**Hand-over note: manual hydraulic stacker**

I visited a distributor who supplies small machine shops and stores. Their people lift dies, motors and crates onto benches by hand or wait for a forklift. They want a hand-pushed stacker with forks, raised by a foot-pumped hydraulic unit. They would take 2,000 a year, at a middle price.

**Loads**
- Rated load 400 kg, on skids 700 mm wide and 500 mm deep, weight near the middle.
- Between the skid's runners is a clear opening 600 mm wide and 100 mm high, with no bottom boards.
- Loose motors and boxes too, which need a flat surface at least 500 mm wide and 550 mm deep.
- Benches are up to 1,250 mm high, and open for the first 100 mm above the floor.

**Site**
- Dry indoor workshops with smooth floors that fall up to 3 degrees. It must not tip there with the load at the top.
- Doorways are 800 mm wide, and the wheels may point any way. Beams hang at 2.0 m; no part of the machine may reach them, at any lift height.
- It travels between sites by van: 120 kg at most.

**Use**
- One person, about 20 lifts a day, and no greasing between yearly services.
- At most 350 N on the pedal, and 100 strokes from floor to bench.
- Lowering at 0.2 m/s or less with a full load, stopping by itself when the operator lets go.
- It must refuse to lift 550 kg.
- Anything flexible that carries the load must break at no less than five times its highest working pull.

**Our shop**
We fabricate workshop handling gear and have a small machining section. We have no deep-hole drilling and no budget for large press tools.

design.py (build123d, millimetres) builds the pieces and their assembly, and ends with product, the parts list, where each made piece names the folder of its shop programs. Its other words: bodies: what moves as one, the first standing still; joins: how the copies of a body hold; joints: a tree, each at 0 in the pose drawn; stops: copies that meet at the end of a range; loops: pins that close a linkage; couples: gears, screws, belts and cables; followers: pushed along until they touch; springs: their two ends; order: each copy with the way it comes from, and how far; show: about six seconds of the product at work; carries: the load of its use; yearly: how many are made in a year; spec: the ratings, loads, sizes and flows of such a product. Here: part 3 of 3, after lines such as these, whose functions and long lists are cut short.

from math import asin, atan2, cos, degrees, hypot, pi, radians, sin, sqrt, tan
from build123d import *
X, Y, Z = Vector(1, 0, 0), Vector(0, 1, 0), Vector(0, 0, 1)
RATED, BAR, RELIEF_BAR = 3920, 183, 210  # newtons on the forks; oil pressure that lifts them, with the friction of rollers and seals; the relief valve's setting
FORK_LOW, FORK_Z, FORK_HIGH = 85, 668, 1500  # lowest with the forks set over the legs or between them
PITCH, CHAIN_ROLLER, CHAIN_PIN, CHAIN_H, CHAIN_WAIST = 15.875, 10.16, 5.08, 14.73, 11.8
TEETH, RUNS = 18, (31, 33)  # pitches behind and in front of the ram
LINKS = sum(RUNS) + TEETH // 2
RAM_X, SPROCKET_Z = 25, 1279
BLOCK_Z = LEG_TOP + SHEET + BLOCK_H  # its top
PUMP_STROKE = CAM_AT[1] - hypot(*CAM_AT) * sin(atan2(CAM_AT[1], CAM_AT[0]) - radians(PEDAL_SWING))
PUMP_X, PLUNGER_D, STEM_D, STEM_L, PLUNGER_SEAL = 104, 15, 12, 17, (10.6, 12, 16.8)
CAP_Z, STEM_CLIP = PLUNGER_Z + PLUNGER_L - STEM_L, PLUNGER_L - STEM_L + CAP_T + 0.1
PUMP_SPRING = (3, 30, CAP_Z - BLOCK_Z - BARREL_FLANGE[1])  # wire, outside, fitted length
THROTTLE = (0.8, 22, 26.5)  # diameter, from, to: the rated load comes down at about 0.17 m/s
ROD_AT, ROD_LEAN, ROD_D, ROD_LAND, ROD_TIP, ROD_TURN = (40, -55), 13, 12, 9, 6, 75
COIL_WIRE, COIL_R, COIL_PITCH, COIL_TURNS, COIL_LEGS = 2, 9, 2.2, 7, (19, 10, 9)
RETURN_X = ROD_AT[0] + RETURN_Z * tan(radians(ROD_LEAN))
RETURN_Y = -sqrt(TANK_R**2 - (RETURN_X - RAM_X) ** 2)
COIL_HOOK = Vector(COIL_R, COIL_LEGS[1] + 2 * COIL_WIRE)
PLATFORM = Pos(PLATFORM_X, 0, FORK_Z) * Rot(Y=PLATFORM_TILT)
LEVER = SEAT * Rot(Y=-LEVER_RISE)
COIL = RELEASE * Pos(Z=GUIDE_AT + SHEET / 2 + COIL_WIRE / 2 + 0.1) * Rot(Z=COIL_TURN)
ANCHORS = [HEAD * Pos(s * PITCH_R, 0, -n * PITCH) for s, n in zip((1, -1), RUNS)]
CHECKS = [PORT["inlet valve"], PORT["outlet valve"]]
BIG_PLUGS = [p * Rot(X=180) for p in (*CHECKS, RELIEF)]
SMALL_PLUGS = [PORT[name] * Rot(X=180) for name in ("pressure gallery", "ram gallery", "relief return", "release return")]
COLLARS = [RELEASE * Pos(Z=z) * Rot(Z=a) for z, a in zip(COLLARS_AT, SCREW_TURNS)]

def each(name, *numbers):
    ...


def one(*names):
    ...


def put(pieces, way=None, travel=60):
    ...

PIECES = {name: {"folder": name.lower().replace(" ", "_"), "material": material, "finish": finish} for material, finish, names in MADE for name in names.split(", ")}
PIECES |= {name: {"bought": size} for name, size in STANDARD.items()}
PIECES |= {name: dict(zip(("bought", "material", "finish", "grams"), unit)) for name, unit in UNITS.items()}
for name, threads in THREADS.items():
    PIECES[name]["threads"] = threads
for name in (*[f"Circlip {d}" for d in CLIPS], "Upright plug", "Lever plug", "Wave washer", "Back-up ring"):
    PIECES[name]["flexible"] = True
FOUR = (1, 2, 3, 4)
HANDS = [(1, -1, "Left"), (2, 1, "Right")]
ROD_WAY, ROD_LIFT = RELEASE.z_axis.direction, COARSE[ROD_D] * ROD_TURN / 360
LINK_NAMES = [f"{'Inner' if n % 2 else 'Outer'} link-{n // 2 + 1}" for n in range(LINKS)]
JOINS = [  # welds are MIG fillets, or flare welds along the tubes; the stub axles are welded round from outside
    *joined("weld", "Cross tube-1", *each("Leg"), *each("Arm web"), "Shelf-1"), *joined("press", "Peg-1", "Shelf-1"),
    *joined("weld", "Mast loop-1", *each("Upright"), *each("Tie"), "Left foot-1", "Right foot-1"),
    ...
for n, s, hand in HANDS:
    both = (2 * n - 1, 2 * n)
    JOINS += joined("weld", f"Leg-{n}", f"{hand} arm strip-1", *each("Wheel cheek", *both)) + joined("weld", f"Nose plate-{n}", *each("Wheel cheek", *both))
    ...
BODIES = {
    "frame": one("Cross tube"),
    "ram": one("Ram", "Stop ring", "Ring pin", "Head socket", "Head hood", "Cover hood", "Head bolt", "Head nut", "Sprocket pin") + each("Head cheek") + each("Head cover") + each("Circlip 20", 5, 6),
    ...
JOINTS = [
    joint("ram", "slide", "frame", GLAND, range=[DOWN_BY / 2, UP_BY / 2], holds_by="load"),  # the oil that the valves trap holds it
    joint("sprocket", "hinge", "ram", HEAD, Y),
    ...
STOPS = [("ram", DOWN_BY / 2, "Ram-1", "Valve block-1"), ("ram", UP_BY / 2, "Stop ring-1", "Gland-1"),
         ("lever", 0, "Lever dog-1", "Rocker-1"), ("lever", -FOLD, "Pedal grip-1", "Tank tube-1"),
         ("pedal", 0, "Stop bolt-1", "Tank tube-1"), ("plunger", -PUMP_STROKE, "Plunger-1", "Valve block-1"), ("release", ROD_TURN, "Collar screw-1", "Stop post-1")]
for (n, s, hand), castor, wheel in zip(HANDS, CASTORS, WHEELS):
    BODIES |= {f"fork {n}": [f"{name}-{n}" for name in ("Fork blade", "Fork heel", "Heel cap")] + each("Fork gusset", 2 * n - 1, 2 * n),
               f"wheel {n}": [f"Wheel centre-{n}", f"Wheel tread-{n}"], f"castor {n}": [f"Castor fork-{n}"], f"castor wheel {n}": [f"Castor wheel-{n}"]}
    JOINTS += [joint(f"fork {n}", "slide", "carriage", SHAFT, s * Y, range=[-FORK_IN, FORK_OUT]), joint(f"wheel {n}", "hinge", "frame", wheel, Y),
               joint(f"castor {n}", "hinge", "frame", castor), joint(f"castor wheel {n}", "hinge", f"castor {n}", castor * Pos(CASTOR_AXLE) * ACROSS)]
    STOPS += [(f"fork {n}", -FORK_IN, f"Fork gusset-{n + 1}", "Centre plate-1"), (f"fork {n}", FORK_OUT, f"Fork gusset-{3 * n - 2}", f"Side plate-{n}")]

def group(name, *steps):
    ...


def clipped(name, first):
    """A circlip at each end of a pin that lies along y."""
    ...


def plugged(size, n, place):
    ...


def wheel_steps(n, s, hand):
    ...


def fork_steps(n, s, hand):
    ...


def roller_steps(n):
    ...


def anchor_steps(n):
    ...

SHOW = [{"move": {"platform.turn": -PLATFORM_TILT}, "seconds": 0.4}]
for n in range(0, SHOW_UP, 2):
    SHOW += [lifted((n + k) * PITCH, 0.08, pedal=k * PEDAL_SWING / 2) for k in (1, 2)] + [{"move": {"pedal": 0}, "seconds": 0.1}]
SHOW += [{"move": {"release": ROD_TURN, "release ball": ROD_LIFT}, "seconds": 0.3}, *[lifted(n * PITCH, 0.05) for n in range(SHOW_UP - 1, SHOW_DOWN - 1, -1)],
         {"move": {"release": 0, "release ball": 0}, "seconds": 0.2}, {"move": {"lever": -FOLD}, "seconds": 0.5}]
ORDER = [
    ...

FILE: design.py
    *[step for side in HANDS for step in wheel_steps(*side)],
    group("mast",
          put(one("Mast loop")), put(each("Upright"), -Z), put(one("Handle"), X), put(["Tie-1", "Left foot-1"], Y), put(["Tie-2", "Right foot-1"], -Y), put(one("Cross bar"), X, 100), put(each("Upright plug"), -Z), *anchor_steps(1),

          group("carriage",
                put(each("Cross member")), put(one("Chain lug"), Z, 20), put(one("Centre plate"), -X),
                *[step for n, s, _ in HANDS for step in (group(f"side {n}", put([f"Side plate-{n}"]), put(each("Stub axle", 2 * n - 1, 2 * n) + each("Keeper pin", 2 * n - 1, 2 * n), -s * Y)), put([f"@side {n}"], s * Y))],
                *[step for n in FOUR for step in roller_steps(n)], *anchor_steps(2)),
          put(["@carriage"], -Z, 820),
          group("jack",
                put(one("Valve block")), put(one("Release neck"), ROD_WAY), put(one("Pressure tube"), Z), put(one("Cylinder top"), Z), put(one("Tank tube"), Z, 760), put(one("Pump barrel"), Z),
                put(["Cylinder tab-1"], -Y), put(["Cylinder tab-2", "Fill boss-1"], Y), put(each("Pedal ear") + one("Rod guide"), X),
                *[put([f"{name}-{n}"], -port.z_axis.direction) for n, port in enumerate(CHECKS, 1) for name in ("Check ball", "Check spring")],
                *[put([name], Y) for name in one("Relief cone", "Relief spring", "Relief adjuster")],
                *[step for size, places in ((12, BIG_PLUGS), (10, SMALL_PLUGS)) for n, place in enumerate(places, 1) for step in plugged(size, n, place)],
                put(["Bonded seal 12-4"], Y, 20), put(one("Breather"), Y, 20), put(one("Bonded seal 6"), Y, 20), put(one("Bleed screw"), Y, 20),
                group("ram", put(one("Ram")), put(one("Stop ring"), -Z), put(one("Ring pin"), Y)), put(["@ram"], Z, 480),
                group("gland", put(one("Gland")), put(one("Gland seal"), -Z), put(one("Ram seal"), Z), put(one("Wiper"), Z)), put(["@gland"], Z, 420),
                group("plunger", put(one("Plunger")), put(one("Back-up ring"), -Z), put(one("Plunger seal"), -Z), put(one("Spring cap"), Z), put(["Circlip 12-5"], Z)),
                put(one("Pump spring"), Z), put(["@plunger"], Z),
                group("pedal", put(one("Rocker")), put(one("Pivot bush"), Y), group("lever", put(one("Pedal lever")), put(one("Lever dog"), -Y), put(one("Pedal grip"), -Y, 120)), put(["@lever"], Y),
                      put(one("Wave washer"), -Y, 20), put(one("Lever washer"), -Y, 20), put(one("Lever pin"), LEVER.z_axis.direction, 35), put(one("Lever plug"), -Y, 20),
                      group("cam", put(one("Pressure roller")), put(one("Roller bush"), Y)), put(["@cam"], X), put(one("Roller pin"), Y), *clipped("Circlip 12", 3),
                      group("stop", put(one("Stop bolt")), put(one("Stop nut"), -X)), put(["@stop"], X)),
                put(["@pedal"], X + 2 * Z, 150), put(one("Pivot pin"), Y), *clipped("Circlip 12", 1),
                put(one("Release ball"), ROD_WAY), put(one("Stop post"), ROD_WAY),
                group("rod", put(one("Release rod")), put(one("Rod seal"), -ROD_WAY)), put(["Rod collar-1"], -Y), put(["@rod"], ROD_WAY, 260),
                put(one("Release spring"), ROD_WAY, 450), put(["Rod collar-2"], ROD_WAY, 450),
                *[put([f"Collar screw-{n}"], place.x_axis.direction, 15) for n, place in enumerate(COLLARS, 1)], put(one("Knob"), ROD_WAY), put(one("Knob pin"), -Y)),
          put(["@jack"], -Z, 1250), put(each("Tab bolt"), X), put(each("Tab washer"), -X, 20), put(each("Tab nut"), -X, 20)),
    put(["@mast"], Z, 250), put(each("Mast bolt", *FOUR), Z), put(each("Mast washer", *FOUR), -Z, 25), put(each("Mast nut", *FOUR), -Z, 25),
    group("head", put(one("Head socket")), put(["Head cheek-1"], -Y), put(["Head cheek-2"], Y), put(one("Head hood"), Z),
          group("sprocket", put(one("Sprocket")), put(["Bush-5"], Y)), put(["@sprocket"], -X, 100)),
    put(["@head"], Z),
    {"put": LINK_NAMES, "in_place": "threaded"},
    group("cover", put(one("Cover hood")), put(["Head cover-1"], -Y), put(["Head cover-2"], Y)), put(["@cover"], -X, 100),
    put(one("Sprocket pin"), Y), *clipped("Circlip 20", 5), put(one("Head bolt"), -Y), put(one("Head nut"), Y),
    *[step for side in HANDS for step in fork_steps(*side)], put(one("Fork shaft"), -Y, 600), *clipped("Circlip 25", 1),
    group("platform", put(one("Platform")), *[put(under, -PLATFORM.z_axis.direction) for under in (each("Platform bracket", 1, 2, 3), one("Platform hook"))]),
    put(["@platform"], -X, 200),
]

product = {
    "name": "Manual hydraulic stacker, 400 kg",
    "yearly": 2000,
    "pieces": PIECES,
    "bodies": BODIES,
    "joins": JOINS,
    "joints": JOINTS,
    "stops": [{"joint": name, "at": at, "between": between} for name, at, *between in STOPS],
    # The plunger drives the ram through the oil, 7.6 mm a stroke and one way only, which no couple says
    "couples": [{"follows": "sprocket", "drive": "ram", "ratio": 360 / TEETH / PITCH, "between": ["Sprocket-1", LINK_NAMES[RUNS[0]]]},  # it rolls up the chain's standing run
                {"follows": "carriage", "drive": "sprocket", "ratio": 2 * TEETH * PITCH / 360, "between": ["Chain anchor-2", "Sprocket-1"]},  # through the front run, twice as far as the ram
                *[{"follows": f"roller {n}", "drive": "carriage", "between": [f"Guide roller-{n}", "Mast loop-1"], "friction": True} for n in FOUR]],
    "loops": [{"between": [f"link {LINKS - 1}", "carriage"], "at": ANCHORS[1].position, "axis": Y}],  # the last link is pinned to the carriage's anchor
    "followers": [{"joint": "plunger", "between": one("Plunger", "Pressure roller"), "toward": 1}],
    "springs": [{"copy": "Pump spring-1", "from": ["frame", [PUMP_X, 0, CAP_Z - PUMP_SPRING[2]]], "to": ["plunger", [PUMP_X, 0, CAP_Z]]},
                {"copy": "Release spring-1", "from": ["frame", (COIL * Pos(COIL_R, -COIL_LEGS[0])).position],
                 "to": ["release", (COIL * Pos(COIL_HOOK + Z * (COIL_PITCH * COIL_TURNS + 2 * COIL_WIRE + COIL_LEGS[2]))).position]}],
    "order": ORDER,
    "show": SHOW,
    "carries": [{"on": each("Fork blade"), "newtons": RATED}],
    "spec": {  # a pedal stroke lifts the forks 15.3 mm, with 290 N on the pedal at the rated load
        "work": [{"drive": "ram", "by": "fluid", "out": "carriage", "travel": FORK_HIGH - FORK_LOW, "newtons": RATED},
                 {"drive": "pedal", "by": "foot", "out": "plunger", "travel": PUMP_STROKE, "newtons": BAR / 10 * pi * PLUNGER_D**2 / 4}],
        "loads": [{"in": "Pressure tube-1", "bar": RELIEF_BAR}],
        "flows": [{"of": "oil", "bar": BAR, "in": [RAM_X, 0, BLOCK_Z + 20], "out": [RETURN_X, RETURN_Y, BLOCK_Z + 20],  # from under the ram to the tank
                   "open": {"release": ROD_TURN, "release ball": ROD_LIFT}, "shut": {"release": 0}, "bore": THROTTLE[0]}],
    },
}
